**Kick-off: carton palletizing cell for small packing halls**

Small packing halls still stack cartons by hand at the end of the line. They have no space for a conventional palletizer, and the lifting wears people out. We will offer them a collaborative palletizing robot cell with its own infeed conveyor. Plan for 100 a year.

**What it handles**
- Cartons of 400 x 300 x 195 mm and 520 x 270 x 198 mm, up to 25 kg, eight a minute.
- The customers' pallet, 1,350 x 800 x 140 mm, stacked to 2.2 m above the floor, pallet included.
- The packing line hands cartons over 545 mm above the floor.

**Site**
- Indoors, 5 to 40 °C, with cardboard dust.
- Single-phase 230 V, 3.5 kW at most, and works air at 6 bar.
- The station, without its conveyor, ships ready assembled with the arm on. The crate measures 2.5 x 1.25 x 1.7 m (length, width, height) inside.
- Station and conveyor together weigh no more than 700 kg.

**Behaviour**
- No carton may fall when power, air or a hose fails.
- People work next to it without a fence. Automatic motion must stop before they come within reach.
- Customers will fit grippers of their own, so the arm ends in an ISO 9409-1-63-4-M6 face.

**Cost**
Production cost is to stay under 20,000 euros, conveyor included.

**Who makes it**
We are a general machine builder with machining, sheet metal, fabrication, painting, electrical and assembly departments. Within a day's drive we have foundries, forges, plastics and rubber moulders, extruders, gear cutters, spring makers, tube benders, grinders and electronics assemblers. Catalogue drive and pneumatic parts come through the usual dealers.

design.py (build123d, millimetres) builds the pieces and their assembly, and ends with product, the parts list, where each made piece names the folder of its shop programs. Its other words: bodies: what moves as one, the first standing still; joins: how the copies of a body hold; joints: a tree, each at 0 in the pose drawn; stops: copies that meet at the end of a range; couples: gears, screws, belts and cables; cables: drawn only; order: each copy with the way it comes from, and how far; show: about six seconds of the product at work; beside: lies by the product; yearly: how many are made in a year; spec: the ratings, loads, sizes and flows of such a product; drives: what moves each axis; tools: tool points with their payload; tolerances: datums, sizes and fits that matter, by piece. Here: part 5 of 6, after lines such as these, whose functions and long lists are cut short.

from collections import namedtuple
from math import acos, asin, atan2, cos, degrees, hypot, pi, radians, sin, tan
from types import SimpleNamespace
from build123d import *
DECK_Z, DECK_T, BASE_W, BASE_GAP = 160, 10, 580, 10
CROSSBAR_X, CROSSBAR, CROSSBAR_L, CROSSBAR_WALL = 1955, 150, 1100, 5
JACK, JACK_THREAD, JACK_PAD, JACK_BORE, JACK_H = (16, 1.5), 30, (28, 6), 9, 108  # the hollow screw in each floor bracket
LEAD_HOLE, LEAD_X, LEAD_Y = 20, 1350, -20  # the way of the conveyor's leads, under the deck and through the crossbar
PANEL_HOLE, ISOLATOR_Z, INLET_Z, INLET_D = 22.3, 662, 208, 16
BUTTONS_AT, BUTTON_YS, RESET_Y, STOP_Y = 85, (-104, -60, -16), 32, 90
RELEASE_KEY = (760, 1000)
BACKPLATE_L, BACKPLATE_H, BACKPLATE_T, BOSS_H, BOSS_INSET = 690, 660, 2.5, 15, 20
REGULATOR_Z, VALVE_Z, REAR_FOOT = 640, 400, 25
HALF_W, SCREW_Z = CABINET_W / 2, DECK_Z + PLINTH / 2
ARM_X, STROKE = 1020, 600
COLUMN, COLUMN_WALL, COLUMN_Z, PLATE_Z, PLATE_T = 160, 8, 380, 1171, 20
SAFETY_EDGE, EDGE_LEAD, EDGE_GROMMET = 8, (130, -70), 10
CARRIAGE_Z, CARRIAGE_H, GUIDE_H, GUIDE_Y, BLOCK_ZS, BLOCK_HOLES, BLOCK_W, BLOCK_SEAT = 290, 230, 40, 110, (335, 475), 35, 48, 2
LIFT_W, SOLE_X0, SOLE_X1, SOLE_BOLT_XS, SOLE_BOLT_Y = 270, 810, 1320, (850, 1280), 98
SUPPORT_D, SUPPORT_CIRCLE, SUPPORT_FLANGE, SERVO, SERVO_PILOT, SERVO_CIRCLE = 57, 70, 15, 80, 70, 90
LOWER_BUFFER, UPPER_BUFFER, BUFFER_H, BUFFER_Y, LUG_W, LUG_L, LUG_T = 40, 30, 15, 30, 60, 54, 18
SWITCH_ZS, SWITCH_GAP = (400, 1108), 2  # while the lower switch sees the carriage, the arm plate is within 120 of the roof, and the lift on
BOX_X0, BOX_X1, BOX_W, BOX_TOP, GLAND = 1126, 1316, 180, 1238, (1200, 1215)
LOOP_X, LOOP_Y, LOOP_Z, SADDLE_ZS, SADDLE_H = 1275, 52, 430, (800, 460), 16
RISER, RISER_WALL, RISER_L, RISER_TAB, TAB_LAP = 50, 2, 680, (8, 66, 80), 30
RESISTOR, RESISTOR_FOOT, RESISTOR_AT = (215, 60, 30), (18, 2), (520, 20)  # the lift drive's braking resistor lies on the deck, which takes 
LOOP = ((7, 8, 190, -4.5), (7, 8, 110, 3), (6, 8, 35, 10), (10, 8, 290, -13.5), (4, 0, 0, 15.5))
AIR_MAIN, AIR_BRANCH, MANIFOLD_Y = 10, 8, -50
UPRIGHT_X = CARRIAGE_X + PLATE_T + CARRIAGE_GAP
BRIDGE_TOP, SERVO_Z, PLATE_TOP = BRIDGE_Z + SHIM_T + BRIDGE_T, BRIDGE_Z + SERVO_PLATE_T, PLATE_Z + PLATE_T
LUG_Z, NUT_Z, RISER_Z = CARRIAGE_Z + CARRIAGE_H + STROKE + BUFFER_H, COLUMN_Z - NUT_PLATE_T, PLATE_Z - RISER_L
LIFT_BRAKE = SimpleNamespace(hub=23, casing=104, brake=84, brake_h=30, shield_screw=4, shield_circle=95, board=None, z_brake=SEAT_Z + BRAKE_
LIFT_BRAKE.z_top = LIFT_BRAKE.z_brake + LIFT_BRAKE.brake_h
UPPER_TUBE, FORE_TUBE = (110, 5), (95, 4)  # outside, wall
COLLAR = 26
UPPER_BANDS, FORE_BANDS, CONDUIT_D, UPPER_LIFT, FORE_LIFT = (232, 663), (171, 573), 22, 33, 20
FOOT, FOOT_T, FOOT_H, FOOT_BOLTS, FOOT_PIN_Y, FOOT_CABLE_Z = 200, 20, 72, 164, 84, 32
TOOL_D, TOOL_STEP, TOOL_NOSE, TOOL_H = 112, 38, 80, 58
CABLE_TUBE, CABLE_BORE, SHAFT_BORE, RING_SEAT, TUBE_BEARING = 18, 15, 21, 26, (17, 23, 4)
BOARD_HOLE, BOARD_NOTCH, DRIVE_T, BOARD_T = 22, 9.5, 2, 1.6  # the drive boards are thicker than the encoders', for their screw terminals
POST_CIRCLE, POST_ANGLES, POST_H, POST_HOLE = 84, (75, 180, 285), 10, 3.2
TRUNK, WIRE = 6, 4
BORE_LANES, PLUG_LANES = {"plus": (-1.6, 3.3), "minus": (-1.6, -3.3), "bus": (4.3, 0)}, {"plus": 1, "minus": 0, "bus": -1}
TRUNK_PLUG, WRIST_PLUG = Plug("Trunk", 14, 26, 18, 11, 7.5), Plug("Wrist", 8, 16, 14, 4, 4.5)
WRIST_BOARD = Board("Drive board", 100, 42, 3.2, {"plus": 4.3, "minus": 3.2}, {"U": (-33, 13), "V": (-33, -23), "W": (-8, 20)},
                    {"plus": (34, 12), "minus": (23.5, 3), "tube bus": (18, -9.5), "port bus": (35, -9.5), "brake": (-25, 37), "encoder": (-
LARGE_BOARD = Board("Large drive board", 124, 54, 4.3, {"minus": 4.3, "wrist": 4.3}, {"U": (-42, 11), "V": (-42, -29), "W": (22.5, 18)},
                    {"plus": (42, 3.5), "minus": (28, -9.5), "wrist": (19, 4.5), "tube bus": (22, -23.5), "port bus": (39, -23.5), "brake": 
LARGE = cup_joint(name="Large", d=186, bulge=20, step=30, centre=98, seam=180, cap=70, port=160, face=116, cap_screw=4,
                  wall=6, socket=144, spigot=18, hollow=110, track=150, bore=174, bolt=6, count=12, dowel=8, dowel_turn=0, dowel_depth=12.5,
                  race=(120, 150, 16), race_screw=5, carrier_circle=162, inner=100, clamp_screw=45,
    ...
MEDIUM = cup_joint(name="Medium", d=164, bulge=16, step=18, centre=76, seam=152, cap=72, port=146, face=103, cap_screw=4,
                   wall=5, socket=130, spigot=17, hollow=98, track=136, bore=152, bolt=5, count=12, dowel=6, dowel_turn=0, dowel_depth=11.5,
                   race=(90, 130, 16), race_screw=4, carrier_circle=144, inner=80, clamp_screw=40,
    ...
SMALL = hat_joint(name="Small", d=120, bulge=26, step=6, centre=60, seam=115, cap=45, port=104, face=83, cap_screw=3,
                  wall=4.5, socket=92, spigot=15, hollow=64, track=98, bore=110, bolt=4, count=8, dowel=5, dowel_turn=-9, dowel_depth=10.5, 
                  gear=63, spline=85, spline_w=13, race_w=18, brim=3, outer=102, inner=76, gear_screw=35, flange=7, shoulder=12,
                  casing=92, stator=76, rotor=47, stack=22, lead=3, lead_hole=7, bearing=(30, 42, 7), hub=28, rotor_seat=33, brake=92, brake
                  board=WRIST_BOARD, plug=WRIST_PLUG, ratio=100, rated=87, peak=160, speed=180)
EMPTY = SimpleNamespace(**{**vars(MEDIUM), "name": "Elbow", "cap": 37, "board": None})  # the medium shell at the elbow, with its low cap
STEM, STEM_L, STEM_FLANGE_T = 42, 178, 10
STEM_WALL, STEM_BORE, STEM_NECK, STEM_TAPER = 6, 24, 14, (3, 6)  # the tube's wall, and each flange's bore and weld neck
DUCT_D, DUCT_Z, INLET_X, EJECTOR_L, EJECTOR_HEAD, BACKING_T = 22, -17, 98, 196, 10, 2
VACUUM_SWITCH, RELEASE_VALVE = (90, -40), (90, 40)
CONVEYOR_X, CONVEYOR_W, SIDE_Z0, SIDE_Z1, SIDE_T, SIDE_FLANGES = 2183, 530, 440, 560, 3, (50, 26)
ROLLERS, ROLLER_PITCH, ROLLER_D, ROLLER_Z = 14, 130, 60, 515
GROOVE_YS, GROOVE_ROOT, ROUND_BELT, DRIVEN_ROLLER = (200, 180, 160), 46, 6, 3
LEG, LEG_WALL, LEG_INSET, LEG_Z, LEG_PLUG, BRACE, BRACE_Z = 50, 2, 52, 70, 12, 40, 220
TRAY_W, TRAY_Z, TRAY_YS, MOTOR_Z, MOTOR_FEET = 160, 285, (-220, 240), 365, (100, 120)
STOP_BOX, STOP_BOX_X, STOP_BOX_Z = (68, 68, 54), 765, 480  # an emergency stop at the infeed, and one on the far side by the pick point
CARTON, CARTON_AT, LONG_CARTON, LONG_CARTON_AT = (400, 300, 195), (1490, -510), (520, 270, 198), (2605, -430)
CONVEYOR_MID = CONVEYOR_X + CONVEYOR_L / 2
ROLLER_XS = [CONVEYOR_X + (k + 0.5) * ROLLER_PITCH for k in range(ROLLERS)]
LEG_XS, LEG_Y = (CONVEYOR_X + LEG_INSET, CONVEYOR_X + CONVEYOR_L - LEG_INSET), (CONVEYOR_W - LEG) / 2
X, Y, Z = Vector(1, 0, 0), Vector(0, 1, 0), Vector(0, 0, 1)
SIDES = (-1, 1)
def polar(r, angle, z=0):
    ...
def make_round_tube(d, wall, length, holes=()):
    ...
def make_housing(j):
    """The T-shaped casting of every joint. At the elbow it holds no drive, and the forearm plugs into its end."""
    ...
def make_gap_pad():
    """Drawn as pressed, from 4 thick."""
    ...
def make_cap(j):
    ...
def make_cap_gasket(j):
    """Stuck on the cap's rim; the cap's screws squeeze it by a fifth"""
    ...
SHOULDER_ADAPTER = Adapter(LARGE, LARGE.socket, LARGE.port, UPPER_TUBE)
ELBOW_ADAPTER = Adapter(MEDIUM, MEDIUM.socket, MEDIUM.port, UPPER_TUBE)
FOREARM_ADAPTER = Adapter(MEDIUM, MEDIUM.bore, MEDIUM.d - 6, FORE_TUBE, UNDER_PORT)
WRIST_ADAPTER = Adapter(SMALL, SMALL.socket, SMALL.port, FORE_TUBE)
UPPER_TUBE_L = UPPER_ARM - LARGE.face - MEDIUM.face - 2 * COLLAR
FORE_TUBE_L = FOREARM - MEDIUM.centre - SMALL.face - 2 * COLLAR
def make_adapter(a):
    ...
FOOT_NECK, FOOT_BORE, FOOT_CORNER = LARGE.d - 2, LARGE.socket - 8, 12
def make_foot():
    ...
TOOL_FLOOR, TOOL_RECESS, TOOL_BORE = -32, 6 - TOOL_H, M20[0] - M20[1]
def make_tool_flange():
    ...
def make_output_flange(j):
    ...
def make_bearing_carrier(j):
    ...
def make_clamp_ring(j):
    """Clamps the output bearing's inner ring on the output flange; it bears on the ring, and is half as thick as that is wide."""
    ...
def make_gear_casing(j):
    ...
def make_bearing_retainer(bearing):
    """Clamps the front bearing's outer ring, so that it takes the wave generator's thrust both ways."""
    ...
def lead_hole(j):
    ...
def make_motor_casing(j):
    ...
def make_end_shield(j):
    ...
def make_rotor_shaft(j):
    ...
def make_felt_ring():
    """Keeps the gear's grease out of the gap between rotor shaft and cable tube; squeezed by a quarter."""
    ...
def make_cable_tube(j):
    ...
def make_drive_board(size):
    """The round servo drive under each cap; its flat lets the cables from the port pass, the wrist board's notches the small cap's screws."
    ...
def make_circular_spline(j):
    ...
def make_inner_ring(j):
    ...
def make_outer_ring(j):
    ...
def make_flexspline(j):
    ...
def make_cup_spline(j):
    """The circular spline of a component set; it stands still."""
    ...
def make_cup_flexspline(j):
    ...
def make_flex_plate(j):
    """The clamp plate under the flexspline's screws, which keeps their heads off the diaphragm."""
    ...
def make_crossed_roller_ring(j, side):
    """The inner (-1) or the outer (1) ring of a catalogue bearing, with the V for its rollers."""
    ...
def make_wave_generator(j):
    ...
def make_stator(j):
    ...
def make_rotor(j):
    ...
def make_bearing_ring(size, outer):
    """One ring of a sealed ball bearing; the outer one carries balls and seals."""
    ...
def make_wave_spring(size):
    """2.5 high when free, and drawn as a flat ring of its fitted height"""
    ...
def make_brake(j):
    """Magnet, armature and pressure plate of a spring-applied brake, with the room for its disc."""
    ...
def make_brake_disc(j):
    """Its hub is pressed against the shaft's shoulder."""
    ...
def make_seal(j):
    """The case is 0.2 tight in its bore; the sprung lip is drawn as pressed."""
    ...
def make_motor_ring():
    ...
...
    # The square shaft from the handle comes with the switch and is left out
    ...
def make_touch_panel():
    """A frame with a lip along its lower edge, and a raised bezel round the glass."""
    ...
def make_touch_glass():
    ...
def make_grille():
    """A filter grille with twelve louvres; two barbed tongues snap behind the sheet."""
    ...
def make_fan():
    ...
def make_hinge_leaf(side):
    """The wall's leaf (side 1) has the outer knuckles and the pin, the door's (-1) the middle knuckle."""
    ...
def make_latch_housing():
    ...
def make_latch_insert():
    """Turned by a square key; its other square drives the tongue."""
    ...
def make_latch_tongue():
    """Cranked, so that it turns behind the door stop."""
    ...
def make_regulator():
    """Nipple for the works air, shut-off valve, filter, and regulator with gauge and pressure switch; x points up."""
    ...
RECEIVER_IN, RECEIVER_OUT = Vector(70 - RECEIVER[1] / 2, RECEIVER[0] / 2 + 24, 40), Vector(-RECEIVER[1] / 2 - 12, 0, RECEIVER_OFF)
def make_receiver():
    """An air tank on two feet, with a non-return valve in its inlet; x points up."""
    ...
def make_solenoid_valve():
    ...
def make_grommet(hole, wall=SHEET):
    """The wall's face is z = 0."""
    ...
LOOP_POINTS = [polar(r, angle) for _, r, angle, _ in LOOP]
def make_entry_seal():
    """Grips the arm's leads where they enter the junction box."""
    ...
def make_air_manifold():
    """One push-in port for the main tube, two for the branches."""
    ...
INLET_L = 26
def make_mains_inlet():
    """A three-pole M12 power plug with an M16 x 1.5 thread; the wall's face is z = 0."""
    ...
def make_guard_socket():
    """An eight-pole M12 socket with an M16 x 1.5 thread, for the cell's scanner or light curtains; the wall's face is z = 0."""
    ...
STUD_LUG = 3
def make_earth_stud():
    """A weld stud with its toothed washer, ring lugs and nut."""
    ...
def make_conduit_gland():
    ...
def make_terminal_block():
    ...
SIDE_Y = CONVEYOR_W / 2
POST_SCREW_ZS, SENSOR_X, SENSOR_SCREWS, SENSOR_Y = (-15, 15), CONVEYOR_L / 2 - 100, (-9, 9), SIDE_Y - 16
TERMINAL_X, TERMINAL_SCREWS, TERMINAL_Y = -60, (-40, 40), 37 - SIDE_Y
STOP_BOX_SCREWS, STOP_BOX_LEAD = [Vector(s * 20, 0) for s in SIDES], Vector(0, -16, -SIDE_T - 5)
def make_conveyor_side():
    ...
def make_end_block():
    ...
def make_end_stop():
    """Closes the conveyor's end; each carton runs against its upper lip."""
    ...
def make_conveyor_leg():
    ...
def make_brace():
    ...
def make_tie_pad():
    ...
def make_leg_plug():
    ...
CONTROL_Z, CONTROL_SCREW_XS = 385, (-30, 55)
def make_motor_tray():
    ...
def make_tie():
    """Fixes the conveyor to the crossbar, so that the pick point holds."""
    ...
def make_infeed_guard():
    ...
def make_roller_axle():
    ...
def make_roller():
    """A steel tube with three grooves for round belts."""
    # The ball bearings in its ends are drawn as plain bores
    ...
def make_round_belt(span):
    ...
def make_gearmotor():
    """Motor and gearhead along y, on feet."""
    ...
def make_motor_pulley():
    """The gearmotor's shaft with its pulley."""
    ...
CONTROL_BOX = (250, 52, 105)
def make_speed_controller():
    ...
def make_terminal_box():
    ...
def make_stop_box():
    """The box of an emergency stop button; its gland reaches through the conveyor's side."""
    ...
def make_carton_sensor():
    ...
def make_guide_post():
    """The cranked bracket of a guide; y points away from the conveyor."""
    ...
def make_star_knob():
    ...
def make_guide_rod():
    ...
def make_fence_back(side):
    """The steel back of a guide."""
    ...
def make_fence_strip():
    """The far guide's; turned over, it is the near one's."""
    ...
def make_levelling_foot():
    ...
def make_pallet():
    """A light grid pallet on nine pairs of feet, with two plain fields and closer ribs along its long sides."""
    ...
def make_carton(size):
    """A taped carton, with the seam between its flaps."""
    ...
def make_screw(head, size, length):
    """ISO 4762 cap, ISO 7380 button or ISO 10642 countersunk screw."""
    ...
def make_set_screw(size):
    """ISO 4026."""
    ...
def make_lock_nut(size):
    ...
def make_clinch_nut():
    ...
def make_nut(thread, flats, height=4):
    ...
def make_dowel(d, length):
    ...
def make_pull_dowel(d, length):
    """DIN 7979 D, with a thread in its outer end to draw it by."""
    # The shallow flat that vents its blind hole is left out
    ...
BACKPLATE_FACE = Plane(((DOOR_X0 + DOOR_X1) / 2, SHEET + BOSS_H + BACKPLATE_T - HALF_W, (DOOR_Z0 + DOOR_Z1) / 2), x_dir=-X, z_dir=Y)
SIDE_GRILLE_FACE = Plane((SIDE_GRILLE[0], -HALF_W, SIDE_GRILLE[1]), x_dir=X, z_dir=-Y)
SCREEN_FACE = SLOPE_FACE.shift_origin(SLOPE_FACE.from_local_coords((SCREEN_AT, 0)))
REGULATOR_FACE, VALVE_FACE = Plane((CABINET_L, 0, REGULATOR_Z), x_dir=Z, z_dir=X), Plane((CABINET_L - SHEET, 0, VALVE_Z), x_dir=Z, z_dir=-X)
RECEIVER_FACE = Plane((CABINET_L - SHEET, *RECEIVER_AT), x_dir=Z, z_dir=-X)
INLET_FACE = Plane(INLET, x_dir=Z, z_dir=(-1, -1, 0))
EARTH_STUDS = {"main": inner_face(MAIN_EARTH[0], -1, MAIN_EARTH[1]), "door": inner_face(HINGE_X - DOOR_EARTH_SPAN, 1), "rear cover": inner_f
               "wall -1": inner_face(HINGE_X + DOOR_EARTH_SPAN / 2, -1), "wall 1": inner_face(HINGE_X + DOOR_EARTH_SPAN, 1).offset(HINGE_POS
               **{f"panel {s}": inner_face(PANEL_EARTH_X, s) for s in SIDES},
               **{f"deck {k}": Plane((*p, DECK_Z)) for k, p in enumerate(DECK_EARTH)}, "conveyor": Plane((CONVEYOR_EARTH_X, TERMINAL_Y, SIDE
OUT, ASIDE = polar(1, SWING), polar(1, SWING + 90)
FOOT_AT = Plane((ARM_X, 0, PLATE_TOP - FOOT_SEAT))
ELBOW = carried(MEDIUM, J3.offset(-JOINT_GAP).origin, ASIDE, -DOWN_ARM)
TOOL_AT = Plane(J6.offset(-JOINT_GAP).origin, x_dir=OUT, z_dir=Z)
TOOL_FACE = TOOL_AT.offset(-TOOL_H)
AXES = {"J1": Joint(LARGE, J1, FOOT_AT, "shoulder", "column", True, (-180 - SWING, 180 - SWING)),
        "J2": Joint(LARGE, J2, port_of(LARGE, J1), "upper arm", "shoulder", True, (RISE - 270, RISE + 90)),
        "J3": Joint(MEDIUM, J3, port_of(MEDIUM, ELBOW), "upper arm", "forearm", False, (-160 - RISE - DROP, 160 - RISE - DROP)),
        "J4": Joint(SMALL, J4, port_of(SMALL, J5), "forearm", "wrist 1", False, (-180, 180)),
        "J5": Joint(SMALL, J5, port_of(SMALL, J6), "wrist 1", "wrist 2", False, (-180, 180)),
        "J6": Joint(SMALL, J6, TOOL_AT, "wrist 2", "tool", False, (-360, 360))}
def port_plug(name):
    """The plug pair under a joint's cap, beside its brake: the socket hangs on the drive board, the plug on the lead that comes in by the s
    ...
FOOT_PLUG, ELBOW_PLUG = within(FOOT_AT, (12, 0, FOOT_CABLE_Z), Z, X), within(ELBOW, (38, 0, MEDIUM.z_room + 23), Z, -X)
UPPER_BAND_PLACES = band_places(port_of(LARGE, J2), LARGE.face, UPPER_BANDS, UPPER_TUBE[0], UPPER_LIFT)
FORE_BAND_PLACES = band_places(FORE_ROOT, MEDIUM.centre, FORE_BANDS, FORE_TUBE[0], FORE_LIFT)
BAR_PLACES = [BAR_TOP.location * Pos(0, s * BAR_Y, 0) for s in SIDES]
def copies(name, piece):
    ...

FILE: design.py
# ---------------------------------------------------------------- cables and hoses; only the conduit and the blue tubes show

CABLES = []
BLACK_CABLE, GREY_CABLE, YELLOW_CABLE, RED_WIRE, EARTH_WIRE, AIR_TUBE = "black rubber", "grey plastic", "#e8c21c plastic", "#c0281e plastic", "#8fb53c plastic", "#5d8fe8 plastic"


def on(body, points, frame=Plane.XY):
    return [(body, frame.from_local_coords(Vector(p))) for p in points]


def lay(d, finish, marks, bend=3.3):
    """A cable that runs straight from mark to mark and rounds each corner with a radius of bend diameters."""
    ways = [b - a for (_, a), (_, b) in zip(marks, marks[1:])]
    through = [[*marks[0], ways[0].normalized()]]
    for (body, corner), a, b in zip(marks[1:], ways, ways[1:]):
        reach = bend * d * tan(radians(a.get_angle(b)) / 2)
        for way, side in ((a, -1), (b, 1))[reach < 0.5:]:
            point = corner + way.normalized() * side * reach
            if (point - through[-1][1]).dot(way.normalized()) > 1:
                through.append([body, point, way.normalized()])
    CABLES.append({"d": d, "finish": finish, "through": through + [[*marks[-1], ways[-1].normalized()]]})


def drape(d, finish, marks):
    """A hose that hangs freely through the marks; a mark may give its direction there."""
    points = [mark[1] for mark in marks]
    ways = [(b - a).normalized() for a, b in zip(points, points[1:])]
    means = [(a + b).normalized() for a, b in zip([ways[0], *ways], [*ways, ways[-1]])]
    CABLES.append({"d": d, "finish": finish, "through": [[body, point, way[0] if way else mean] for (body, point, *way), mean in zip(marks, means)]})


def terminal(name, x, z, top=False):
    """A point on the backplate's gear: on the edge that faces the duct, or on the top of a unit on the rail."""
    if name in ON_RAIL:
        return Vector(x, DIN_Y + ON_RAIL[name][2] / 2 * (1 if top else -1), z)
    return Vector(x, ON_PLATE[name][1] + ON_PLATE[name][3] / 2, z)


def through_duct(name, x, z, to_x):
    return [terminal(name, x, z), (x, DUCT_Y, z), (to_x, DUCT_Y, z)]


def from_above(name, x, z, lift=45):
    end = terminal(name, x, z, top=True)
    return on("frame", [end + Y * lift, end], BACKPLATE_FACE)


def down_the_side(name, x, z, level, y=9 - HALF_W):
    """Out of the duct's rear end, down to a level above the deck, and along the side wall past the lift."""
    start = on("frame", through_duct(name, x, z, -BACKPLATE_L / 2 - 20), BACKPLATE_FACE)
    drop = start[-1][1]
    return start + on("frame", [(drop.X, drop.Y, level), (drop.X + 70, y + 4, level), (SOLE_X1 - 50, y + 4, level)])


def over_the_top(name, xa, xb, z):
    return from_above(name, xa, z)[::-1] + from_above(name, xb, z)

def wire_cabinet():
    """Mains, earth, the wiring between the units, the panel's leads, and those of the lift."""
    switch_z, main = ISOLATOR_Z - 28, EARTH_STUDS["main"]
    lay(9, BLACK_CABLE, on("frame", [(2.4, 0, -INLET_L), (2.4, 0, -INLET_L - 40)], INLET_FACE) + on("frame", [(60, -98, 450), (40, 0, switch_z - 70), (40, 0, switch_z)]))
    lay(4.5, EARTH_WIRE, on("frame", [(-4.6, 0, -INLET_L), (-4.6, 0, -INLET_L - 22)], INLET_FACE) + on("frame", [(-52, 0, 28), (-32, 0, STUD_LUG), (-7, 0, STUD_LUG)], main))
    lay(4, EARTH_WIRE, on("frame", [(7, 0, STUD_LUG), (560, 0, STUD_LUG)], main) + on("frame", [(130, -90, 925)]) + from_above("Earth terminals", -300, 30, 90))
    hanging = [(-7, 0, STUD_LUG), (-40, 0, STUD_LUG), (-110, 0, 30)]
    for fixed, loose, body in (("wall 1", "door", "door"), ("wall 1", "panel 1", "frame"), ("wall -1", "panel -1", "frame")):
        lay(4, EARTH_WIRE, on("frame", hanging, EARTH_STUDS[fixed]) + on(body, hanging[::-1], EARTH_STUDS[loose]))
    for sheet, deck, side in (("main", "deck 0", -1), ("rear cover", "deck 1", 1)):
        lay(4, EARTH_WIRE, on("frame", [(0, 7, STUD_LUG), (0, 25, STUD_LUG), (-30, 25, 25)], EARTH_STUDS[sheet]) + on("frame", [(0, side * 26, STUD_LUG), (0, side * 7, STUD_LUG)], EARTH_STUDS[deck]))
    lay(9, GREY_CABLE, on("frame", [(40, 0, ISOLATOR_Z + 28), (40, 0, 740), (104, -110, 790), (104, -110, 885)]) + from_above("Breaker", 295, 30, 38))

    # Between the units: diameter, height above the backplate, and the two ends. 9 mm holds 2.5 mm2 cores, 8 mm 1.5 mm2 and 7 mm 1 mm2; a red 7 mm wire is 10 mm2.
    mains = [(9, 18, "Breaker", 317, "48 V supply", 0), (8, 29, "Breaker", 317, "Contactor", 80), (8, 48, "Breaker", 312, "Residual current breaker", 0),
             (8, 36, "Contactor", 40, "Lift drive", -240), (7, 17, "Residual current breaker", 0, "24 V supply", -120), (7, 56, "Residual current breaker", 0, "Contactor", 90)]
    arm = [(7, 56, "48 V supply", -40, "DC breaker", 244), (7, 47, "DC breaker", 244, "DC contactor", 160), (3, 13, "48 V supply", -80, "Brake breaker", 278),
           (3, 25, "Brake breaker", 278, "DC contactor", 120), (3, 36, "DC contactor", 200, "Robot controller", 280)]
    safety = [(4, 14, "Safety relay", -40, "Contactor", 40), (4, 21, "Safety relay", -40, "Contactor", 80), (4, 34, "Safety relay", -40, "DC contactor", 120),
              (4, 43, "Safety relay", -40, "DC contactor", 200), (4, 66, "Safety relay", -40, "Robot controller", 80), (5, 66, "Safety relay", -60, "Lift drive", -280)]
    fused = "24 V circuit protector"
    control = [(6, 42, "24 V supply", -120, fused, -200), (4, 27, fused, -196, "Safety relay", -40), (4, 33, fused, -204, "I/O module", -200), (5, 50, fused, -196, "Robot controller", 160),
               (3, 58, fused, -196, "Robot controller", 124), (4, 20, fused, -204, "Lift drive", -240),
               (4, 47, "Robot controller", 200, "I/O module", -160), (4, 52, "Robot controller", 240, "Lift drive", -280)]
    for finish, leads in ((GREY_CABLE, mains + control), (RED_WIRE, arm), (YELLOW_CABLE, safety), (EARTH_WIRE, [(4, 15, "Earth terminals", -280, "48 V supply", -160)])):
        for d, z, a, xa, b, xb in leads:
            lay(d, finish, on("frame", [*through_duct(a, xa, z, xb), terminal(b, xb, z)], BACKPLATE_FACE))
    for d, z in ((8, 30), (7, 50)):
        lay(d, GREY_CABLE, over_the_top("Contactor", 95, 35, z))
    for d, z in ((7, 50), (3, 30)):
        lay(d, RED_WIRE, over_the_top("DC contactor", 145, 205, z))

    def from_panel(face, point):
        return on("frame", [Vector(point) - Z * depth for depth in (36, 70)], face)

    for d, y, x in ((5, STOP_Y, -42), (4, RESET_Y, -60)):
        lay(d, YELLOW_CABLE, from_panel(SLOPE_FACE, (BUTTONS_AT, y, 0)) + on("frame", [(250, 0, 930)]) + from_above("Safety relay", x, 60, 70))
    for name, x, lift in (("Brake breaker", 274, 55), ("DC contactor", 222, 30)):
        lay(3, RED_WIRE, from_panel(KEY_FACE, (0, (x - 250) / 10, 0)) + on("frame", [(RELEASE_KEY[0], -40, 900)]) + from_above(name, x, 55, lift))
    lay(3, YELLOW_CABLE, from_panel(KEY_FACE, (4, 0, 0)) + on("frame", [(RELEASE_KEY[0], -40, 930)]) + from_above("Safety relay", -52, 80, 60))
    for k, p in enumerate(GUARD_SOCKETS):
        turn = SOLE_X1 - 2 + 6 * k
        lay(4, YELLOW_CABLE, down_the_side("Safety relay", -36, 72 + 6 * k, p.Z, 9 - HALF_W - 5 * k) + on("frame", [(turn, -147 - 5 * k, p.Z), (turn, p.Y, p.Z), p - X * INLET_L]))
    for k, y in enumerate(BUTTON_YS):
        lay(4, GREY_CABLE, from_panel(SLOPE_FACE, (BUTTONS_AT, y, 0)) + on("frame", [(250, y, 945)]) + from_above("I/O module", -157 - 8 * k, 45, 85))
    for k, p in enumerate(ROOF_FITTINGS):
        lay(4, GREY_CABLE, from_panel(Plane.XY, p) + from_above("I/O module", -185 - 8 * k, 45, 120))
    lay(4, BLACK_CABLE, on("frame", [(55, -61, -37), (55, -90, -37)], SIDE_GRILLE_FACE) + from_above("I/O module", -260, 37))
    lay(6, GREY_CABLE, on("frame", [(0, 0, -42), (0, 0, -90)], SCREEN_FACE) + on("frame", [(250, 190, 135), (250, 110, 100), terminal("Robot controller", 250, 100)], BACKPLATE_FACE))

    x, y, _, height, _ = ON_PLATE["Lift drive"]

    def from_lift_drive(dx, depth, level):
        return on("frame", [(x + dx, y - height / 2, depth), (x + dx, level - BACKPLATE_FACE.origin.Z, depth)], BACKPLATE_FACE)

    for d, finish, z in ((8, "#f07a35 plastic", 10), (6, GREY_CABLE, -10)):
        lay(d, finish, from_lift_drive(z, 140, SERVO_Z + 125 + z) + on("frame", [(SERVO_X - SERVO / 2 - 15, 0, SERVO_Z + 125 + z)]))
    coil = Vector(ARM_X, -LIFT_BRAKE.brake / 2, LIFT_BRAKE.z_top - 10)
    lay(4, BLACK_CABLE, from_lift_drive(0, 80, coil.Z) + on("frame", [coil - Y * 18, coil]))
    resistor = Vector(*RESISTOR_AT, DECK_Z) + (RESISTOR[0] / 2 - RESISTOR_FOOT[0], 0, RESISTOR[2] / 2)
    lay(7, BLACK_CABLE, from_lift_drive(0, resistor.Y - BACKPLATE_FACE.origin.Y, resistor.Z) + on("frame", [resistor]))
    back = UPRIGHT_X + PLATE_T + 14
    for z, level, (unit, slot, lane) in zip(SWITCH_ZS, (196, 202), (("Safety relay", -44, 53), ("I/O module", -240, 26))):
        lay(4, BLACK_CABLE, down_the_side(unit, slot, lane, level) + on("frame", [(SOLE_X1 + 12, -130, level), (SOLE_X1 + 12, -5, level), (back + 30, 0, level + 20), (back + 30, 0, z), (back, 0, z)]))
    valve, switch = VALVE_FACE.from_local_coords((84, 0, 15)), REGULATOR_FACE.from_local_coords((-22, -OUTLET_HOLE.Y, 20))
    lay(4, BLACK_CABLE, down_the_side("I/O module", -160, 32, 208) + on("frame", [(valve.X - 20, -120, 208), (valve.X - 20, -100, valve.Z + 40), valve + Z * 40, valve]))
    lay(4, BLACK_CABLE, down_the_side("I/O module", -200, 20, 190) + on("frame", [(valve.X - 10, -126, 190), (valve.X - 10, -100, OUTLET_HOLE.Z), OUTLET_HOLE - X * 27, OUTLET_HOLE + X * 20, switch]))


def wire_conveyor():
    tray_x, leg, channel = ROLLER_XS[DRIVEN_ROLLER], LEG_XS[0] + LEG / 2 + 5, SIDE_Z0 + 15
    box, sensor = Vector(CONVEYOR_MID + TERMINAL_X, TERMINAL_Y, SIDE_Z0 - 43), Vector(CONVEYOR_MID - SENSOR_X, SENSOR_Y + 9, SIDE_Z1 + 13)

    def to_conveyor(level, lane, riser):
        """Down through the deck, under it and through the crossbar, and behind the brace to the far leg."""
        x, y, low, z = LEAD_X + lane[1], LEAD_Y + lane[0], CROSSBAR_Z + lane[1], BRACE_Z - 2 * sum(lane)
        return on("frame", [(x, -125, level), (x, y, level), (x, y, low), (leg, y, low), (leg, y, z), (leg, riser, z)])

    lay(7, BLACK_CABLE, down_the_side("Contactor", 40, 21, 216) + to_conveyor(216, (-3.6, 0), LEG_Y - 32)
        + on("frame", [(leg, LEG_Y - 32, channel), (box.X, LEG_Y - 32, channel), (box.X, box.Y + 70, channel), (box.X, box.Y + 70, box.Z + 10), box + (0, 33, 10)]))
    lay(4, BLACK_CABLE, down_the_side("I/O module", -160, 15, 224) + to_conveyor(224, (3.2, 2.6), LEG_Y + 20)
        + on("frame", [(leg, LEG_Y + 20, SIDE_Z0 - 40), (sensor.X, SIDE_Y + 16, SIDE_Z0 - 10), (sensor.X, SIDE_Y + 16, sensor.Z), sensor]))
    run = Vector(tray_x + 178, TRAY_YS[0], CONTROL_Z + 15)
    lay(4, GREY_CABLE, down_the_side("I/O module", -240, 36, 230) + to_conveyor(230, (3.2, -2.6), LEG_Y - 42)
        + on("frame", [(leg, LEG_Y - 42, channel), (run.X, LEG_Y - 42, channel), (run.X, run.Y + 40, channel), run + Y * 40, run]))
    near, far = (Vector(CONVEYOR_MID - s * STOP_BOX_X, s * (SIDE_Y + STOP_BOX_LEAD.Z), STOP_BOX_Z + STOP_BOX_LEAD.Y) for s in SIDES)
    lay(4, YELLOW_CABLE, down_the_side("Safety relay", -36, 41, 235) + to_conveyor(235, (0, 5.3), LEG_Y - 52) + on("frame", [(leg, LEG_Y - 52, far.Z), (far.X - 2, LEG_Y - 52, far.Z), far - X * 2]))
    lay(4, YELLOW_CABLE, on("frame", [far + X * 2, far + (2, -30, 0), (near.X, far.Y - 30, far.Z), near]))
    stud = EARTH_STUDS["conveyor"].origin + (7, 0, STUD_LUG)
    lay(4, EARTH_WIRE, on("frame", [stud, stud + X * 25, (stud.X + 60, box.Y + 50, stud.Z), (box.X - 40, box.Y + 55, stud.Z), (box.X - 40, box.Y + 55, box.Z + 10), box + (-40, 33, 10)]))
    control = Vector(tray_x + 70 + CONTROL_BOX[0] / 2, TRAY_YS[0] - 20, box.Z)
    lay(7, BLACK_CABLE, on("frame", [box + (-60, -12, 0), control]))
    for d, finish, x, y, z in ((8, BLACK_CABLE, 150, -20, MOTOR_Z), (5, GREY_CABLE, 130, -40, MOTOR_Z - 18)):
        lay(d, finish, on("frame", [(tray_x + x, TRAY_YS[0], z), (tray_x + x, y, z), (tray_x + 90, y, z)]))


CHAIN_XS, CHAIN_LINK = (SADDLE.X + SADDLE_H / 2, LOOP_X + (RISER - SADDLE_H) / 2), 14


def chain_loop(y):
    """The bight of the energy chain, which hangs between the saddle on the upright and the one on the riser."""
    reach = (CHAIN_XS[1] - CHAIN_XS[0]) / 2 / cos(radians(15))
    return on("frame", [(sum(CHAIN_XS) / 2 + p.X, y, LOOP_Z + p.Y) for p in (polar(reach, angle) for angle in range(195, 360, 30))])


def wire_lift():
    """The arm's leads and its air rise behind the upright, pass the energy chain, and go up the riser to the junction box."""
    valve, regulator = VALVE_FACE.from_local_coords((-40, 0, 17)), REGULATOR_FACE.from_local_coords((0, -45, 38))
    inside, (tank_in, tank_out) = AIR_HOLE - X * 42, (RECEIVER_FACE.from_local_coords(p) for p in (RECEIVER_IN, RECEIVER_OUT))
    lay(AIR_MAIN, AIR_TUBE, on("frame", [regulator, (regulator.X, AIR_HOLE.Y, regulator.Z), (regulator.X, AIR_HOLE.Y, AIR_HOLE.Z), inside, (inside.X, inside.Y, tank_in.Z), tank_in]))
    lay(AIR_MAIN, AIR_TUBE, on("frame", [tank_out, tank_out - Z * 60, (valve.X, -75, VALVE_Z + 50), (valve.X, -75, VALVE_Z), (valve.X, -28, VALVE_Z)]))

    def round_the_gusset(name, x, z, level):
        return down_the_side(name, x, z, level) + on("frame", [(SOLE_X1 + 10, -140, level), (SOLE_X1 + 10, -70, level + 50), (SADDLE.X + 30, -70, level + 50)])

    feeds = [(RED_WIRE, round_the_gusset("DC contactor", 215, 56, 240), TERMINALS_AT + (15, 6, 33)),
             (BLACK_CABLE, round_the_gusset("48 V supply", -130, 47, 249), TERMINALS_AT + (15, 16, 33)),
             (GREY_CABLE, round_the_gusset("Robot controller", 120, 33, 258), TERMINALS_AT + (15, 26, 33)),
             (AIR_TUBE, on("frame", [valve, valve - Z * 40, (SADDLE.X + 30, -42, valve.Z - 40)]), MANIFOLD_AT + (0, MANIFOLD[1] / 2, 32)),
             (YELLOW_CABLE, round_the_gusset("Safety relay", -44, 90, 266), TERMINALS_AT + (15, 26, 22))]
    lay(3, YELLOW_CABLE, on("column", [(ARM_X + EDGE_LEAD[0], EDGE_LEAD[1], z) for z in (PLATE_Z, PLATE_TOP + 20)] + [TERMINALS_AT + (-15, -26, 18)]))
    for (finish, marks, end), (d, *_, lane), seal in zip(feeds, LOOP, LOOP_POINTS):
        y, top, rise = LOOP_Y + lane, SADDLE.Z + 70 + lane, seal + (LOOP_X, LOOP_Y, 0)
        marks += on("frame", [(CHAIN_XS[0], -y, 450), (CHAIN_XS[0], -y, top), (CHAIN_XS[0], y, top)]) + chain_loop(y)
        lay(d, finish, marks + on("column", [(CHAIN_XS[1], y, RISER_Z + 20), rise + Z * (RISER_Z + 200), rise + Z * end.Z, end]))
    for p in SADDLE_SCREWS:  # the chain's two rows of side links, each drawn as a strand
        y = LOOP_Y + p.Y
        lay(CHAIN_LINK, "black plastic", on("frame", [(CHAIN_XS[0], y, SADDLE_ZS[0] - 10)]) + chain_loop(y) + on("column", [(CHAIN_XS[1], y, SADDLE_ZS[1] - 10)]))
    for s in SIDES:  # the two branches; within the conduit they are not drawn
        x, y = GLAND[0] + s * (AIR_BRANCH / 2 + 0.2), MANIFOLD_Y - s * (AIR_BRANCH / 2 + 0.2)
        lay(AIR_BRANCH, AIR_TUBE, on("column", [(LOOP_X - MANIFOLD[0] / 2, y, GLAND[1]), (x, y, GLAND[1]), (x, 8 - BOX_W / 2, GLAND[1])]))


BUS = {"plus": RED_WIRE, "minus": BLACK_CABLE, "bus": GREY_CABLE}
PLUG_H, LUG_H, OVER_PARTS, FOOT_LOOP = 9, 12, 18, 42


def tube_side(name, lead):
    """From a drive board through its clamp and down the joint's cable tube; J3 feeds the wrist from its fused terminal."""
    j, at, _, inside, *_ = AXES[name]
    socket = "tube bus" if lead == "bus" else "wrist" if (name, lead) == ("J3", "plus") else lead
    top, lane = j.z_board + LUG_H, BORE_LANES[lead]
    return on(inside, [(*j.board.sockets[socket], top), (*lane, top + 9 * (j is LARGE and lead != "bus")), (*lane, j.z_board - 15)], at)


def out_of_port(j, lead):
    """From below the plug, over the housing's shoulder, to the middle of the side port."""
    (rise, y), gap, neck = BORE_LANES[lead], j.casing / 2 + j.plug.lift, j.bore / 2 + j.wall + 5
    if j.cup:
        return [(gap, y, j.z_room + 8 + neck - gap + rise), (neck, y, j.z_room + 8 + rise), (neck, y, j.centre + rise), (j.face + 8, y, j.centre + rise)]
    return [(gap, y, j.z_room + 7 + rise), (j.face - 8, y, j.centre + rise), (j.face + 8, y, j.centre + rise)]


def from_plug(body, place, plug, lead, side, straight):
    """Out of the plug (-1) or the socket (1) of a pair, to so far from where they mate."""
    return on(body, [(0, PLUG_LANES[lead] * plug.pitch, side * z) for z in (plug.length, straight)], place)


def port_side(name, lead):
    """From the plug under a joint's cap out of its side port."""
    j, at, _, inside, *_ = AXES[name]
    (*_, z), *way = out_of_port(j, lead)
    return from_plug(inside, port_plug(name), j.plug, lead, -1, j.z_strap + j.plug.length / 2 - z) + on(inside, way, at)


def wire_arm():
    for lead, finish in BUS.items():
        (x, y), trunk = BORE_LANES[lead], WIRE if lead == "bus" else TRUNK
        gland = on("column", [(out, -y, FOOT_CABLE_Z + x) for out in (TERMINALS_AT.X - 15 - ARM_X, FOOT_BORE / 2 + 4)], FOOT_AT)
        loop = [(x + u * FOOT_LOOP, y + v * FOOT_LOOP, FOOT_CABLE_Z + z + y) for u, v, z in ((-1, 1, 6), (0, 1, 14), (0, 0, 14))] + [(x, y, FOOT_H + 8)]
        _, *port = out_of_port(MEDIUM, lead)
        down = from_plug("forearm", ELBOW_PLUG, WRIST_PLUG, lead, 1, 38 - x) + on("forearm", [(x, y, -COLLAR)], ELBOW)
        for d, marks in ((trunk, gland + from_plug("column", FOOT_PLUG, TRUNK_PLUG, lead, 1, 26)[::-1]),
                         (trunk, from_plug("column", FOOT_PLUG, TRUNK_PLUG, lead, -1, 12 + FOOT_LOOP - x) + on("column", loop, FOOT_AT) + tube_side("J1", lead)[::-1]),
                         (trunk, port_side("J1", lead) + tube_side("J2", lead)[::-1]),
                         (trunk, port_side("J2", lead) + port_side("J3", lead)[::-1]),
                         (WIRE, tube_side("J3", lead) + on("forearm", port[::-1], ELBOW) + from_plug("forearm", ELBOW_PLUG, WRIST_PLUG, lead, -1, 33)[::-1]),
                         (WIRE, down + port_side("J4", lead)[::-1]),
                         (WIRE, tube_side("J4", lead) + port_side("J5", lead)[::-1]),
                         (WIRE, tube_side("J5", lead) + port_side("J6", lead)[::-1])):
            lay(d, finish, marks)
        for name, (j, at, _, inside, *_) in AXES.items():
            top = j.z_board + LUG_H
            lug = on(inside, [(*j.board.sockets["port bus" if lead == "bus" else lead], top)], at)
            lay(trunk if j.cup else WIRE, finish, from_plug(inside, port_plug(name), j.plug, lead, 1, top - j.z_strap - j.plug.length / 2) + lug)

    for j, at, _, inside, *_ in AXES.values():
        riser, sockets = -max(j.casing, j.board.d) / 2 - 11, j.board.sockets
        top, lug, high = (j.z_board + h for h in (PLUG_H, LUG_H, OVER_PARTS))
        for k, (x, y) in enumerate(j.board.phases.values()):
            place = polar(0.6 * j.lead, 120 * k)
            z = lead_hole(j).at.Z + place.Y
            over = [(riser, y / 3, high), (x - 16, 0.7 * y, high)] if x > -20 else [(riser, y / 2, lug)]
            outlet = [Vector(r, place.X, z).rotate(Axis.Z, j.lead_turn) for r in (4 - j.stator / 2, riser)]
            lay(j.lead, (RED_WIRE, BLACK_CABLE, "white plastic")[k], on(inside, [*outlet, *over, (x, y, lug)], at))
        z = j.z_top - 8
        lay(3, BLACK_CABLE, on(inside, [(-j.brake / 2, 0, z), (riser + 4, 6, z), (riser + 4, 30, top), (*sockets["brake"], top)], at))
        z = j.z_top + POST_H + BOARD_T + 2
        lay(2.4, GREY_CABLE, on(inside, [(-25, -30, z), (riser + 2, -28, z), (riser + 2, -28, top + 1), (*sockets["encoder"], top)], at))

    z = STEM_SEAM - STEM_L + STEM_LEAD_Z
    lay(WIRE, GREY_CABLE, tube_side("J6", "bus") + on("tool", [(*BORE_LANES["bus"], 0), (0, 0, TOOL_FLOOR + TOOL_SOCKET_TAIL + 4), (0, 0, TOOL_FLOOR + TOOL_SOCKET_TAIL)], TOOL_AT))
    for side, place in zip(SIDES, BAR_PLACES):
        plug = TOOL_H + TOOL_FLOOR - TOOL_SOCKET_L - TOOL_PLUG_L
        stem = on("tool", [(0, 1.6 * side, plug), (0, 1.6 * side, z), (STEM / 2 + 12, 1.6 * side, z), (STEM / 2 + 12, 4 * side, 22 - STEM_L)], TOOL_FACE)
        lay(3, BLACK_CABLE, stem + on("tool", [(*VACUUM_SWITCH, 30), (*VACUUM_SWITCH, 18)], Plane(place)))
        lay(3, BLACK_CABLE, on("tool", [(x - 6, 0.9 * y, 13) for x, y in (VACUUM_SWITCH, RELEASE_VALVE)], Plane(place)))


def beside_arm(body, *points):
    """Points given by their reach from J1, their distance toward J2's side, and their height."""
    return [(body, X * ARM_X + OUT * reach + ASIDE * aside + Z * z) for reach, aside, z in points]


def hang_conduit():
    """Carries the gripper's two air tubes round the foot and along both links."""
    def held(body, places):
        return [(body, holder.offset(s * 12).origin, holder.z_dir) for _, holder in places for s in SIDES]

    gland, mouth = Vector(GLAND[0], -BOX_W / 2, GLAND[1]), (1440, 105, 1195)
    drape(CONDUIT_D, BLACK_CABLE, [("column", gland + Y * 8, -Y), ("column", gland - Y * 22, -Y), ("column", gland + (-84, -104, -18), -X),
                                   *on("column", [(1005, -182, 1182), (890, -125, 1200), (848, 0, 1226)]),
                                   *beside_arm("shoulder", (-130, 160, 1200), (-115, 275, 1140), (-10, 395, 1135), (60, 435, 1280)), *beside_arm("upper arm", (52, 400, 1425), (48, 290, 1505)),
                                   *held("upper arm", UPPER_BAND_PLACES), *beside_arm("upper arm", (570, 210, 1910), (670, 195, 1954)),
                                   *beside_arm("forearm", (772, 135, 1948), (808, 66, 1874)), *held("forearm", FORE_BAND_PLACES), *beside_arm("forearm", (1230, 58, 1318), mouth)])
    for side, place in zip(SIDES, BAR_PLACES):
        start, = beside_arm("forearm", Vector(mouth) + Y * AIR_BRANCH / 2 * side)
        bight = beside_arm("forearm", (1522 + 5 * side, 115 + 10 * side, 1175), (1562 + 6 * side, 168 + 14 * side, 1170), (1514 + 6 * side, 218 + 20 * side, 1160))
        fitting = Plane(place).from_local_coords((INLET_X, 0, 22))
        drape(AIR_BRANCH, AIR_TUBE, [(*start, (OUT - Z * 0.4).normalized()), *bight, ("tool", fitting + OUT * 82 + Z * 122 + ASIDE * (20 - 20 * side)), ("tool", fitting, -Z)])


wire_cabinet()
wire_conveyor()
wire_lift()
wire_arm()
hang_conduit()


if __name__ == "__main__":
    assembly = Compound(children=[
        *copies("Deck", make_deck()),  # Deck
        *copies("Base rail", make_base_rail()),  # Base rail
        *copies("Bearer", make_bearer()),  # Bearer
        *copies("Pad", make_pad()),  # Pad
        *copies("Nose plate", make_nose_plate()),  # Nose plate
        *copies("Crossbar", make_crossbar()),  # Crossbar
        *copies("Floor bracket", make_floor_bracket()),  # Floor bracket
        *copies("Jack screw", make_jack_screw()),  # Jack screw
        *copies("Jack lock nut", make_nut(JACK[0], 24, 8)),  # Jack lock nut
        *copies("Plinth bar", make_plinth_bar()),  # Plinth bar
        *copies("Lift sole", make_sole()),  # Lift sole
        *copies("Lift upright", make_upright()),  # Lift upright
        *copies("Gusset", make_gusset()),  # Gusset
        *copies("Bridge leg", make_bridge_leg()),  # Bridge leg
        *copies("Bridge", make_bridge()),  # Bridge
        *copies("Bridge shim", make_bridge_shim()),  # Bridge shim
        *copies("Servo plate", make_servo_plate()),  # Servo plate
        *copies("Crossbar pad", make_tie_pad()),  # Crossbar pad
        *copies("Column", make_column()),  # Column
        *copies("Column cleat", make_cleat()),  # Column cleat
        *copies("Cable riser", make_cable_riser()),  # Cable riser
        *copies("Riser tab", make_riser_tab()),  # Riser tab
        *copies("Roof filler", make_roof_filler()),  # Roof filler
        *copies("Carriage plate", make_carriage_plate()),  # Carriage plate
        *copies("Arm plate", make_arm_plate()),  # Arm plate
        *copies("Safety edge", make_safety_edge()),  # Safety edge
        *copies("Stop lug", make_stop_lug()),  # Stop lug
        *copies("Nut plate", make_nut_plate()),  # Nut plate
        *copies("Brake seat", make_brake_seat()),  # Brake seat
        *copies("Lift brake", make_brake(LIFT_BRAKE)),  # Lift brake
        *copies("Lift brake disc", make_brake_disc(LIFT_BRAKE)),  # Lift brake disc
        *copies("Castor", make_castor()),  # Castor
        *copies("Lift rail", make_guide_rail()),  # Lift rail
        *copies("Lift rail block", make_guide_block()),  # Lift rail block
        *copies("Limit switch", make_limit_switch()),  # Limit switch
        *copies("Ball screw", make_ball_screw()),  # Ball screw
        *copies("Ball nut", make_ball_nut()),  # Ball nut
        *copies("Screw bearing housing", make_support_housing()),  # Screw bearing housing
        *copies("Screw bearing inner ring", make_support_ring()),  # Screw bearing inner ring
        *copies("Lift servo", make_servo()),  # Lift servo
        *copies("Lift servo shaft", make_servo_shaft()),  # Lift servo shaft
        *copies("Motor pulley", make_pulley(0)),  # Motor pulley
        *copies("Screw pulley", make_pulley(1)),  # Screw pulley
        *copies("Timing belt", make_timing_belt()),  # Timing belt
        *copies("Lower buffer", make_buffer(LOWER_BUFFER, CARRIAGE_Z - BRIDGE_TOP)),  # Lower buffer
        *copies("Upper buffer", make_buffer(UPPER_BUFFER, BUFFER_H)),  # Upper buffer
        *copies("Cabinet wall", make_cabinet_wall()),  # Cabinet wall
        *copies("Door wall", make_door_wall()),  # Door wall
        *copies("Cabinet top", make_cabinet_top()),  # Cabinet top
        *copies("Door", make_door()),  # Door
        *copies("Rear cover", make_rear_cover()),  # Rear cover
        *copies("Rear roof", make_rear_roof()),  # Rear roof
        *copies("Junction tray", make_box_tray()),  # Junction tray
        *copies("Junction cover", make_box_cover()),  # Junction cover
        *copies("Door stop", make_door_stop()),  # Door stop
        *copies("Hinge post", make_hinge_post()),  # Hinge post
        *copies("Seam post", make_seam_post()),  # Seam post
        *copies("Roof ledge", make_roof_ledge()),  # Roof ledge
        *copies("Backplate boss", make_boss()),  # Backplate boss
        *copies("Cover foot", make_cover_foot()),  # Cover foot
        *copies("Near middle panel", make_middle_panel(-1)),  # Near middle panel
        *copies("Far middle panel", make_middle_panel(1)),  # Far middle panel
        *copies("Backplate", make_backplate()),  # Backplate
        *copies("Touch panel", make_touch_panel()),  # Touch panel
        *copies("Touch panel glass", make_touch_glass()),  # Touch panel glass
        *copies("Push button", make_push_button()),  # Push button
        *copies("Pallet button", make_push_button()),  # Pallet button
        *copies("Reset button", make_reset_button()),  # Reset button
        *copies("Brake release key", make_release_key()),  # Brake release key
        *copies("Emergency stop button", make_emergency_stop()),  # Emergency stop button
        *copies("Dome lamp", make_dome_lamp()),  # Dome lamp
        *copies("Panel nut", make_nut(PANEL_THREAD, 25)),  # Panel nut
        *copies("Isolator plate", make_isolator_plate()),  # Isolator plate
        *copies("Isolator handle", make_isolator_handle()),  # Isolator handle
        *copies("Isolator switch", make_isolator_switch()),  # Isolator switch
        *copies("Filter grille", make_grille()),  # Filter grille
        *copies("Fan grille", make_grille()),  # Fan grille
        *copies("Fan", make_fan()),  # Fan

        *copies("DIN rail", make_din_rail()),  # DIN rail
        *copies("Wiring duct", make_wiring_duct()),  # Wiring duct
        *copies("Earth terminals", make_rail_unit("Earth terminals")),  # Earth terminals
        *copies("I/O module", make_rail_unit("I/O module")),  # I/O module
        *copies("24 V supply", make_rail_unit("24 V supply")),  # 24 V supply
        *copies("Safety relay", make_rail_unit("Safety relay")),  # Safety relay
        *copies("Contactor", make_rail_unit("Contactor")),  # Contactor
        *copies("Breaker", make_rail_unit("Breaker")),  # Breaker
        *copies("DC breaker", make_rail_unit("DC breaker")),  # DC breaker
        *copies("DC contactor", make_rail_unit("DC contactor")),  # DC contactor
        *copies("Brake breaker", make_rail_unit("Brake breaker")),  # Brake breaker
        *copies("Residual current breaker", make_rail_unit("Residual current breaker")),  # Residual current breaker
        *copies("Lift drive", make_plate_unit("Lift drive")),  # Lift drive
        *copies("Braking resistor", make_braking_resistor()),  # Braking resistor
        *copies("48 V supply", make_plate_unit("48 V supply")),  # 48 V supply
        *copies("Robot controller", make_plate_unit("Robot controller")),  # Robot controller
        *copies("24 V circuit protector", make_plate_unit("24 V circuit protector")),  # 24 V circuit protector
        *copies("Latch housing", make_latch_housing()),  # Latch housing
        *copies("Latch insert", make_latch_insert()),  # Latch insert
        *copies("Latch tongue", make_latch_tongue()),  # Latch tongue
        *copies("Hinge wall leaf", make_hinge_leaf(1)),  # Hinge wall leaf
        *copies("Hinge door leaf", make_hinge_leaf(-1)),  # Hinge door leaf
        *copies("Filter regulator", make_regulator()),  # Filter regulator
        *copies("Solenoid valve", make_solenoid_valve()),  # Solenoid valve
        *copies("Air receiver", make_receiver()),  # Air receiver
        *copies("Grommet", make_grommet(INLET_D)),  # Grommet
        *copies("Tray grommet", make_grommet(TRAY_GROMMET)),  # Tray grommet
        *copies("Edge grommet", make_grommet(EDGE_GROMMET)),  # Edge grommet
        *copies("Stem grommet", make_grommet(STEM_GROMMET, STEM_WALL + 1.5)),  # Stem grommet
        *copies("Deck grommet", make_grommet(LEAD_HOLE, DECK_T)),  # Deck grommet
        *copies("Crossbar grommet", make_grommet(LEAD_HOLE, CROSSBAR_WALL)),  # Crossbar grommet
        *copies("Entry seal", make_entry_seal()),  # Entry seal
        *copies("Air manifold", make_air_manifold()),  # Air manifold
        *copies("Mains inlet", make_mains_inlet()),  # Mains inlet
        *copies("Guard socket", make_guard_socket()),  # Guard socket
        *copies("Inlet nut", make_nut(INLET_D, 19)),  # Inlet nut
        *copies("Earth stud", make_earth_stud()),  # Earth stud
        *copies("Cable saddle", make_cable_saddle()),  # Cable saddle
        *copies("Terminal block", make_terminal_block()),  # Terminal block
        *copies("Conduit gland", make_conduit_gland()),  # Conduit gland
        *copies("Gland nut", make_nut(GLAND_D, 36)),  # Gland nut
        *copies("Arm foot", make_foot()),  # Arm foot
        *copies("Foot gland", make_foot_gland()),  # Foot gland
        *copies("Large housing", make_housing(LARGE)),  # Large housing
        *copies("Large cap", make_cap(LARGE)),  # Large cap
        *copies("Large cap gasket", make_cap_gasket(LARGE)),  # Large cap gasket
        *copies("Large output flange", make_output_flange(LARGE)),  # Large output flange
        *copies("Large bearing carrier", make_bearing_carrier(LARGE)),  # Large bearing carrier
        *copies("Large clamp ring", make_clamp_ring(LARGE)),  # Large clamp ring
        *copies("Large flexspline clamp plate", make_flex_plate(LARGE)),  # Large flexspline clamp plate
        *copies("Large gear casing", make_gear_casing(LARGE)),  # Large gear casing
        *copies("Large motor casing", make_motor_casing(LARGE)),  # Large motor casing
        *copies("Large end shield", make_end_shield(LARGE)),  # Large end shield
        *copies("Large rotor shaft", make_rotor_shaft(LARGE)),  # Large rotor shaft
        *copies("Large cable tube", make_cable_tube(LARGE)),  # Large cable tube
        *copies("Large wave generator", make_wave_generator(LARGE)),  # Large wave generator
        *copies("Large flexspline", make_cup_flexspline(LARGE)),  # Large flexspline
        *copies("Large output bearing outer ring", make_crossed_roller_ring(LARGE, 1)),  # Large output bearing outer ring
        *copies("Large output bearing inner ring", make_crossed_roller_ring(LARGE, -1)),  # Large output bearing inner ring
        *copies("Large circular spline", make_cup_spline(LARGE)),  # Large circular spline
        *copies("Large stator", make_stator(LARGE)),  # Large stator
        *copies("Large rotor", make_rotor(LARGE)),  # Large rotor
        *copies("Large brake", make_brake(LARGE)),  # Large brake
        *copies("Large brake disc", make_brake_disc(LARGE)),  # Large brake disc
        *copies("Large lip seal", make_seal(LARGE)),  # Large lip seal
        *copies("Large cable tie", make_plug_strap(LARGE)),  # Large cable tie
        *copies("Medium housing", make_housing(MEDIUM)),  # Medium housing
        *copies("Medium cap", make_cap(MEDIUM)),  # Medium cap
        *copies("Medium cap gasket", make_cap_gasket(MEDIUM)),  # Medium cap gasket
        *copies("Medium output flange", make_output_flange(MEDIUM)),  # Medium output flange
        *copies("Medium bearing carrier", make_bearing_carrier(MEDIUM)),  # Medium bearing carrier
        *copies("Medium clamp ring", make_clamp_ring(MEDIUM)),  # Medium clamp ring
        *copies("Medium flexspline clamp plate", make_flex_plate(MEDIUM)),  # Medium flexspline clamp plate
        *copies("Medium gear casing", make_gear_casing(MEDIUM)),  # Medium gear casing
        *copies("Medium motor casing", make_motor_casing(MEDIUM)),  # Medium motor casing
        *copies("Medium end shield", make_end_shield(MEDIUM)),  # Medium end shield
        *copies("Medium rotor shaft", make_rotor_shaft(MEDIUM)),  # Medium rotor shaft
        *copies("Medium cable tube", make_cable_tube(MEDIUM)),  # Medium cable tube
        *copies("Medium wave generator", make_wave_generator(MEDIUM)),  # Medium wave generator
        *copies("Medium flexspline", make_cup_flexspline(MEDIUM)),  # Medium flexspline
        *copies("Medium output bearing outer ring", make_crossed_roller_ring(MEDIUM, 1)),  # Medium output bearing outer ring
        *copies("Medium output bearing inner ring", make_crossed_roller_ring(MEDIUM, -1)),  # Medium output bearing inner ring
        *copies("Medium circular spline", make_cup_spline(MEDIUM)),  # Medium circular spline
        *copies("Medium stator", make_stator(MEDIUM)),  # Medium stator
        *copies("Medium rotor", make_rotor(MEDIUM)),  # Medium rotor
        *copies("Medium brake", make_brake(MEDIUM)),  # Medium brake
        *copies("Medium brake disc", make_brake_disc(MEDIUM)),  # Medium brake disc
        *copies("Medium lip seal", make_seal(MEDIUM)),  # Medium lip seal
        *copies("Medium cable tie", make_plug_strap(MEDIUM)),  # Medium cable tie
        *copies("Small housing", make_housing(SMALL)),  # Small housing
        *copies("Small cap", make_cap(SMALL)),  # Small cap
        *copies("Small cap gasket", make_cap_gasket(SMALL)),  # Small cap gasket
        *copies("Small output flange", make_output_flange(SMALL)),  # Small output flange
        *copies("Small motor casing", make_motor_casing(SMALL)),  # Small motor casing
        *copies("Small end shield", make_end_shield(SMALL)),  # Small end shield
        *copies("Small rotor shaft", make_rotor_shaft(SMALL)),  # Small rotor shaft
        *copies("Small cable tube", make_cable_tube(SMALL)),  # Small cable tube
        *copies("Small wave generator", make_wave_generator(SMALL)),  # Small wave generator
        *copies("Small flexspline", make_flexspline(SMALL)),  # Small flexspline
        *copies("Small output bearing outer ring", make_outer_ring(SMALL)),  # Small output bearing outer ring
        *copies("Small output bearing inner ring", make_inner_ring(SMALL)),  # Small output bearing inner ring
        *copies("Small circular spline", make_circular_spline(SMALL)),  # Small circular spline
        *copies("Small stator", make_stator(SMALL)),  # Small stator
        *copies("Small rotor", make_rotor(SMALL)),  # Small rotor
        *copies("Small brake", make_brake(SMALL)),  # Small brake
        *copies("Small brake disc", make_brake_disc(SMALL)),  # Small brake disc
        *copies("Small lip seal", make_seal(SMALL)),  # Small lip seal
        *copies("Small cable tie", make_plug_strap(SMALL)),  # Small cable tie
        *copies("Elbow housing", make_housing(EMPTY)),  # Elbow housing
        *copies("Elbow cap", make_cap(EMPTY)),  # Elbow cap
        *copies("Bearing 6907 inner ring", make_bearing_ring(LARGE.bearing, False)),  # Bearing 6907 inner ring
        *copies("Bearing 6907 outer ring", make_bearing_ring(LARGE.bearing, True)),  # Bearing 6907 outer ring
        *copies("Wave spring 6907", make_wave_spring(LARGE.bearing)),  # Wave spring 6907
        *copies("Bearing retainer 6907", make_bearing_retainer(LARGE.bearing)),  # Bearing retainer 6907
        *copies("Bearing 6806 inner ring", make_bearing_ring(SMALL.bearing, False)),  # Bearing 6806 inner ring
        *copies("Bearing 6806 outer ring", make_bearing_ring(SMALL.bearing, True)),  # Bearing 6806 outer ring
        *copies("Wave spring 6806", make_wave_spring(SMALL.bearing)),  # Wave spring 6806
        *copies("Bearing retainer 6806", make_bearing_retainer(SMALL.bearing)),  # Bearing retainer 6806
        *copies("Bearing 6703 inner ring", make_bearing_ring(TUBE_BEARING, False)),  # Bearing 6703 inner ring
        *copies("Bearing 6703 outer ring", make_bearing_ring(TUBE_BEARING, True)),  # Bearing 6703 outer ring
        *copies("Motor encoder ring", make_motor_ring()),  # Motor encoder ring
        *copies("Output encoder ring", make_output_ring()),  # Output encoder ring
        *copies("Encoder head", make_encoder_head()),  # Encoder head
        *copies("Standoff", make_standoff()),  # Standoff
        *copies("Gap pad", make_gap_pad()),  # Gap pad
        *copies("Felt ring", make_felt_ring()),  # Felt ring
        *copies("Drive board", make_drive_board(WRIST_BOARD)),  # Drive board
        *copies("Large drive board", make_drive_board(LARGE_BOARD)),  # Large drive board
        *copies("Trunk lead clamp", make_lead_clamp(TRUNK)),  # Trunk lead clamp
        *copies("Wrist lead clamp", make_lead_clamp(WIRE)),  # Wrist lead clamp
        *copies("Trunk plug", make_plug(TRUNK_PLUG)),  # Trunk plug
        *copies("Trunk socket", make_plug_socket(TRUNK_PLUG)),  # Trunk socket
        *copies("Wrist plug", make_plug(WRIST_PLUG)),  # Wrist plug
        *copies("Wrist socket", make_plug_socket(WRIST_PLUG)),  # Wrist socket
        *copies("Shoulder adapter", make_adapter(SHOULDER_ADAPTER)),  # Shoulder adapter
        *copies("Elbow adapter", make_adapter(ELBOW_ADAPTER)),  # Elbow adapter
        *copies("Forearm adapter", make_adapter(FOREARM_ADAPTER)),  # Forearm adapter
        *copies("Wrist adapter", make_adapter(WRIST_ADAPTER)),  # Wrist adapter
        *copies("Upper arm tube", make_round_tube(*UPPER_TUBE, UPPER_TUBE_L)),  # Upper arm tube
        *copies("Forearm tube", make_round_tube(*FORE_TUBE, FORE_TUBE_L)),  # Forearm tube
        *copies("Upper arm band", make_conduit_band(UPPER_TUBE[0])),  # Upper arm band
        *copies("Upper arm conduit holder", make_conduit_holder(UPPER_LIFT)),  # Upper arm conduit holder
        *copies("Forearm band", make_conduit_band(FORE_TUBE[0])),  # Forearm band
        *copies("Forearm conduit holder", make_conduit_holder(FORE_LIFT)),  # Forearm conduit holder
        *copies("Tool flange", make_tool_flange()),  # Tool flange
        *copies("Tool socket", make_tool_socket()),  # Tool socket
        *copies("Tool plug", make_tool_plug()),  # Tool plug
        *copies("Stem flange", make_stem_flange(STEM_FLANGE_HOLES)),  # Stem flange
        *copies("Stem foot", make_stem_flange(STEM_FOOT_HOLES)),  # Stem foot
        *copies("Stem tube", make_round_tube(STEM, STEM_WALL, STEM_TUBE_L, STEM_TUBE_HOLES)),  # Stem tube
        *copies("Gripper plate", make_gripper_plate()),  # Gripper plate
        *copies("Vacuum bar", make_vacuum_bar()),  # Vacuum bar
        *copies("Exhaust end plate", make_bar_end(True)),  # Exhaust end plate
        *copies("Blind end plate", make_bar_end(False)),  # Blind end plate
        *copies("Bar gasket", make_bar_gasket()),  # Bar gasket
        *copies("Backing plate", make_backing_plate()),  # Backing plate
        *copies("Ejector", make_ejector()),  # Ejector
        *copies("O-ring", make_o_ring()),  # O-ring
        *copies("Suction cup", make_suction_cup()),  # Suction cup
        *copies("Air fitting", make_air_fitting()),  # Air fitting
        *copies("Vacuum switch", make_vacuum_switch()),  # Vacuum switch
        *copies("Release valve", make_release_valve()),  # Release valve
        *copies("Motor tray", make_motor_tray()),  # Motor tray
        *copies("Conveyor side", make_conveyor_side()),  # Conveyor side
        *copies("Conveyor leg", make_conveyor_leg()),  # Conveyor leg
        *copies("Brace", make_brace()),  # Brace
        *copies("Tie pad", make_tie_pad()),  # Tie pad
        *copies("Leg plug", make_leg_plug()),  # Leg plug
        *copies("End block", make_end_block()),  # End block
        *copies("End stop", make_end_stop()),  # End stop
        *copies("Conveyor tie", make_tie()),  # Conveyor tie
        *copies("Infeed guard", make_infeed_guard()),  # Infeed guard
        *copies("Levelling foot", make_levelling_foot()),  # Levelling foot
        *copies("Speed controller", make_speed_controller()),  # Speed controller
        *copies("Terminal box", make_terminal_box()),  # Terminal box
        *copies("Stop box", make_stop_box()),  # Stop box
        *copies("Conveyor gearmotor", make_gearmotor()),  # Conveyor gearmotor
        *copies("Gearmotor pulley", make_motor_pulley()),  # Gearmotor pulley
        *copies("Roller axle", make_roller_axle()),  # Roller axle
        *copies("Roller", make_roller()),  # Roller
        *copies("Drive belt", make_round_belt(ROLLER_Z - MOTOR_Z)),  # Drive belt
        *copies("Roller belt", make_round_belt(ROLLER_PITCH)),  # Roller belt
        *copies("Carton sensor", make_carton_sensor()),  # Carton sensor
        *copies("Near guide back", make_fence_back(-1)),  # Near guide back
        *copies("Far guide back", make_fence_back(1)),  # Far guide back
        *copies("Guide strip", make_fence_strip()),  # Guide strip
        *copies("Guide rod", make_guide_rod()),  # Guide rod
        *copies("Guide post", make_guide_post()),  # Guide post
        *copies("Star knob", make_star_knob()),  # Star knob
        *copies("Pallet", make_pallet()),  # Pallet
        *copies("Carton", make_carton(CARTON)),  # Carton
        *copies("Long carton", make_carton(LONG_CARTON)),  # Long carton
        *copies("Set screw M3x6 with thread lock", make_set_screw(3)),  # Set screw M3x6 with thread lock
        *copies("Set screw M5x6 with thread lock", make_set_screw(5)),  # Set screw M5x6 with thread lock
        *copies("Lock nut M4", make_lock_nut(4)),  # Lock nut M4
        *copies("Lock nut M5", make_lock_nut(5)),  # Lock nut M5
        *copies("Lock nut M6", make_lock_nut(6)),  # Lock nut M6
        *copies("Lock nut M10", make_lock_nut(10)),  # Lock nut M10
        *copies("Clinch nut M5", make_clinch_nut()),  # Clinch nut M5
        *copies("Dowel 6x14", make_dowel(6, 14)),  # Dowel 6x14
        *copies("Dowel 8x16", make_dowel(8, 16)),  # Dowel 8x16
        *copies("Pull dowel 5x16", make_pull_dowel(5, 16)),  # Pull dowel 5x16
        *copies("Pull dowel 5x20", make_pull_dowel(5, 20)),  # Pull dowel 5x20
        *copies("Pull dowel 6x16", make_pull_dowel(6, 16)),  # Pull dowel 6x16
        *copies("Pull dowel 8x20", make_pull_dowel(8, 20)),  # Pull dowel 8x20
        *copies("Pull dowel 8x32", make_pull_dowel(8, 32)),  # Pull dowel 8x32
        *copies("Button screw M4x8 with thread lock", make_screw("button", 4, 8)),  # Button screw M4x8 with thread lock
        *copies("Button screw M4x10 with thread lock", make_screw("button", 4, 10)),  # Button screw M4x10 with thread lock
        *copies("Button screw M4x20 with thread lock", make_screw("button", 4, 20)),  # Button screw M4x20 with thread lock
        *copies("Button screw M5x8 with thread lock", make_screw("button", 5, 8)),  # Button screw M5x8 with thread lock
        *copies("Button screw M5x10 with thread lock", make_screw("button", 5, 10)),  # Button screw M5x10 with thread lock
        *copies("Button screw M5x10 with nylon patch", make_screw("button", 5, 10)),  # Button screw M5x10 with nylon patch
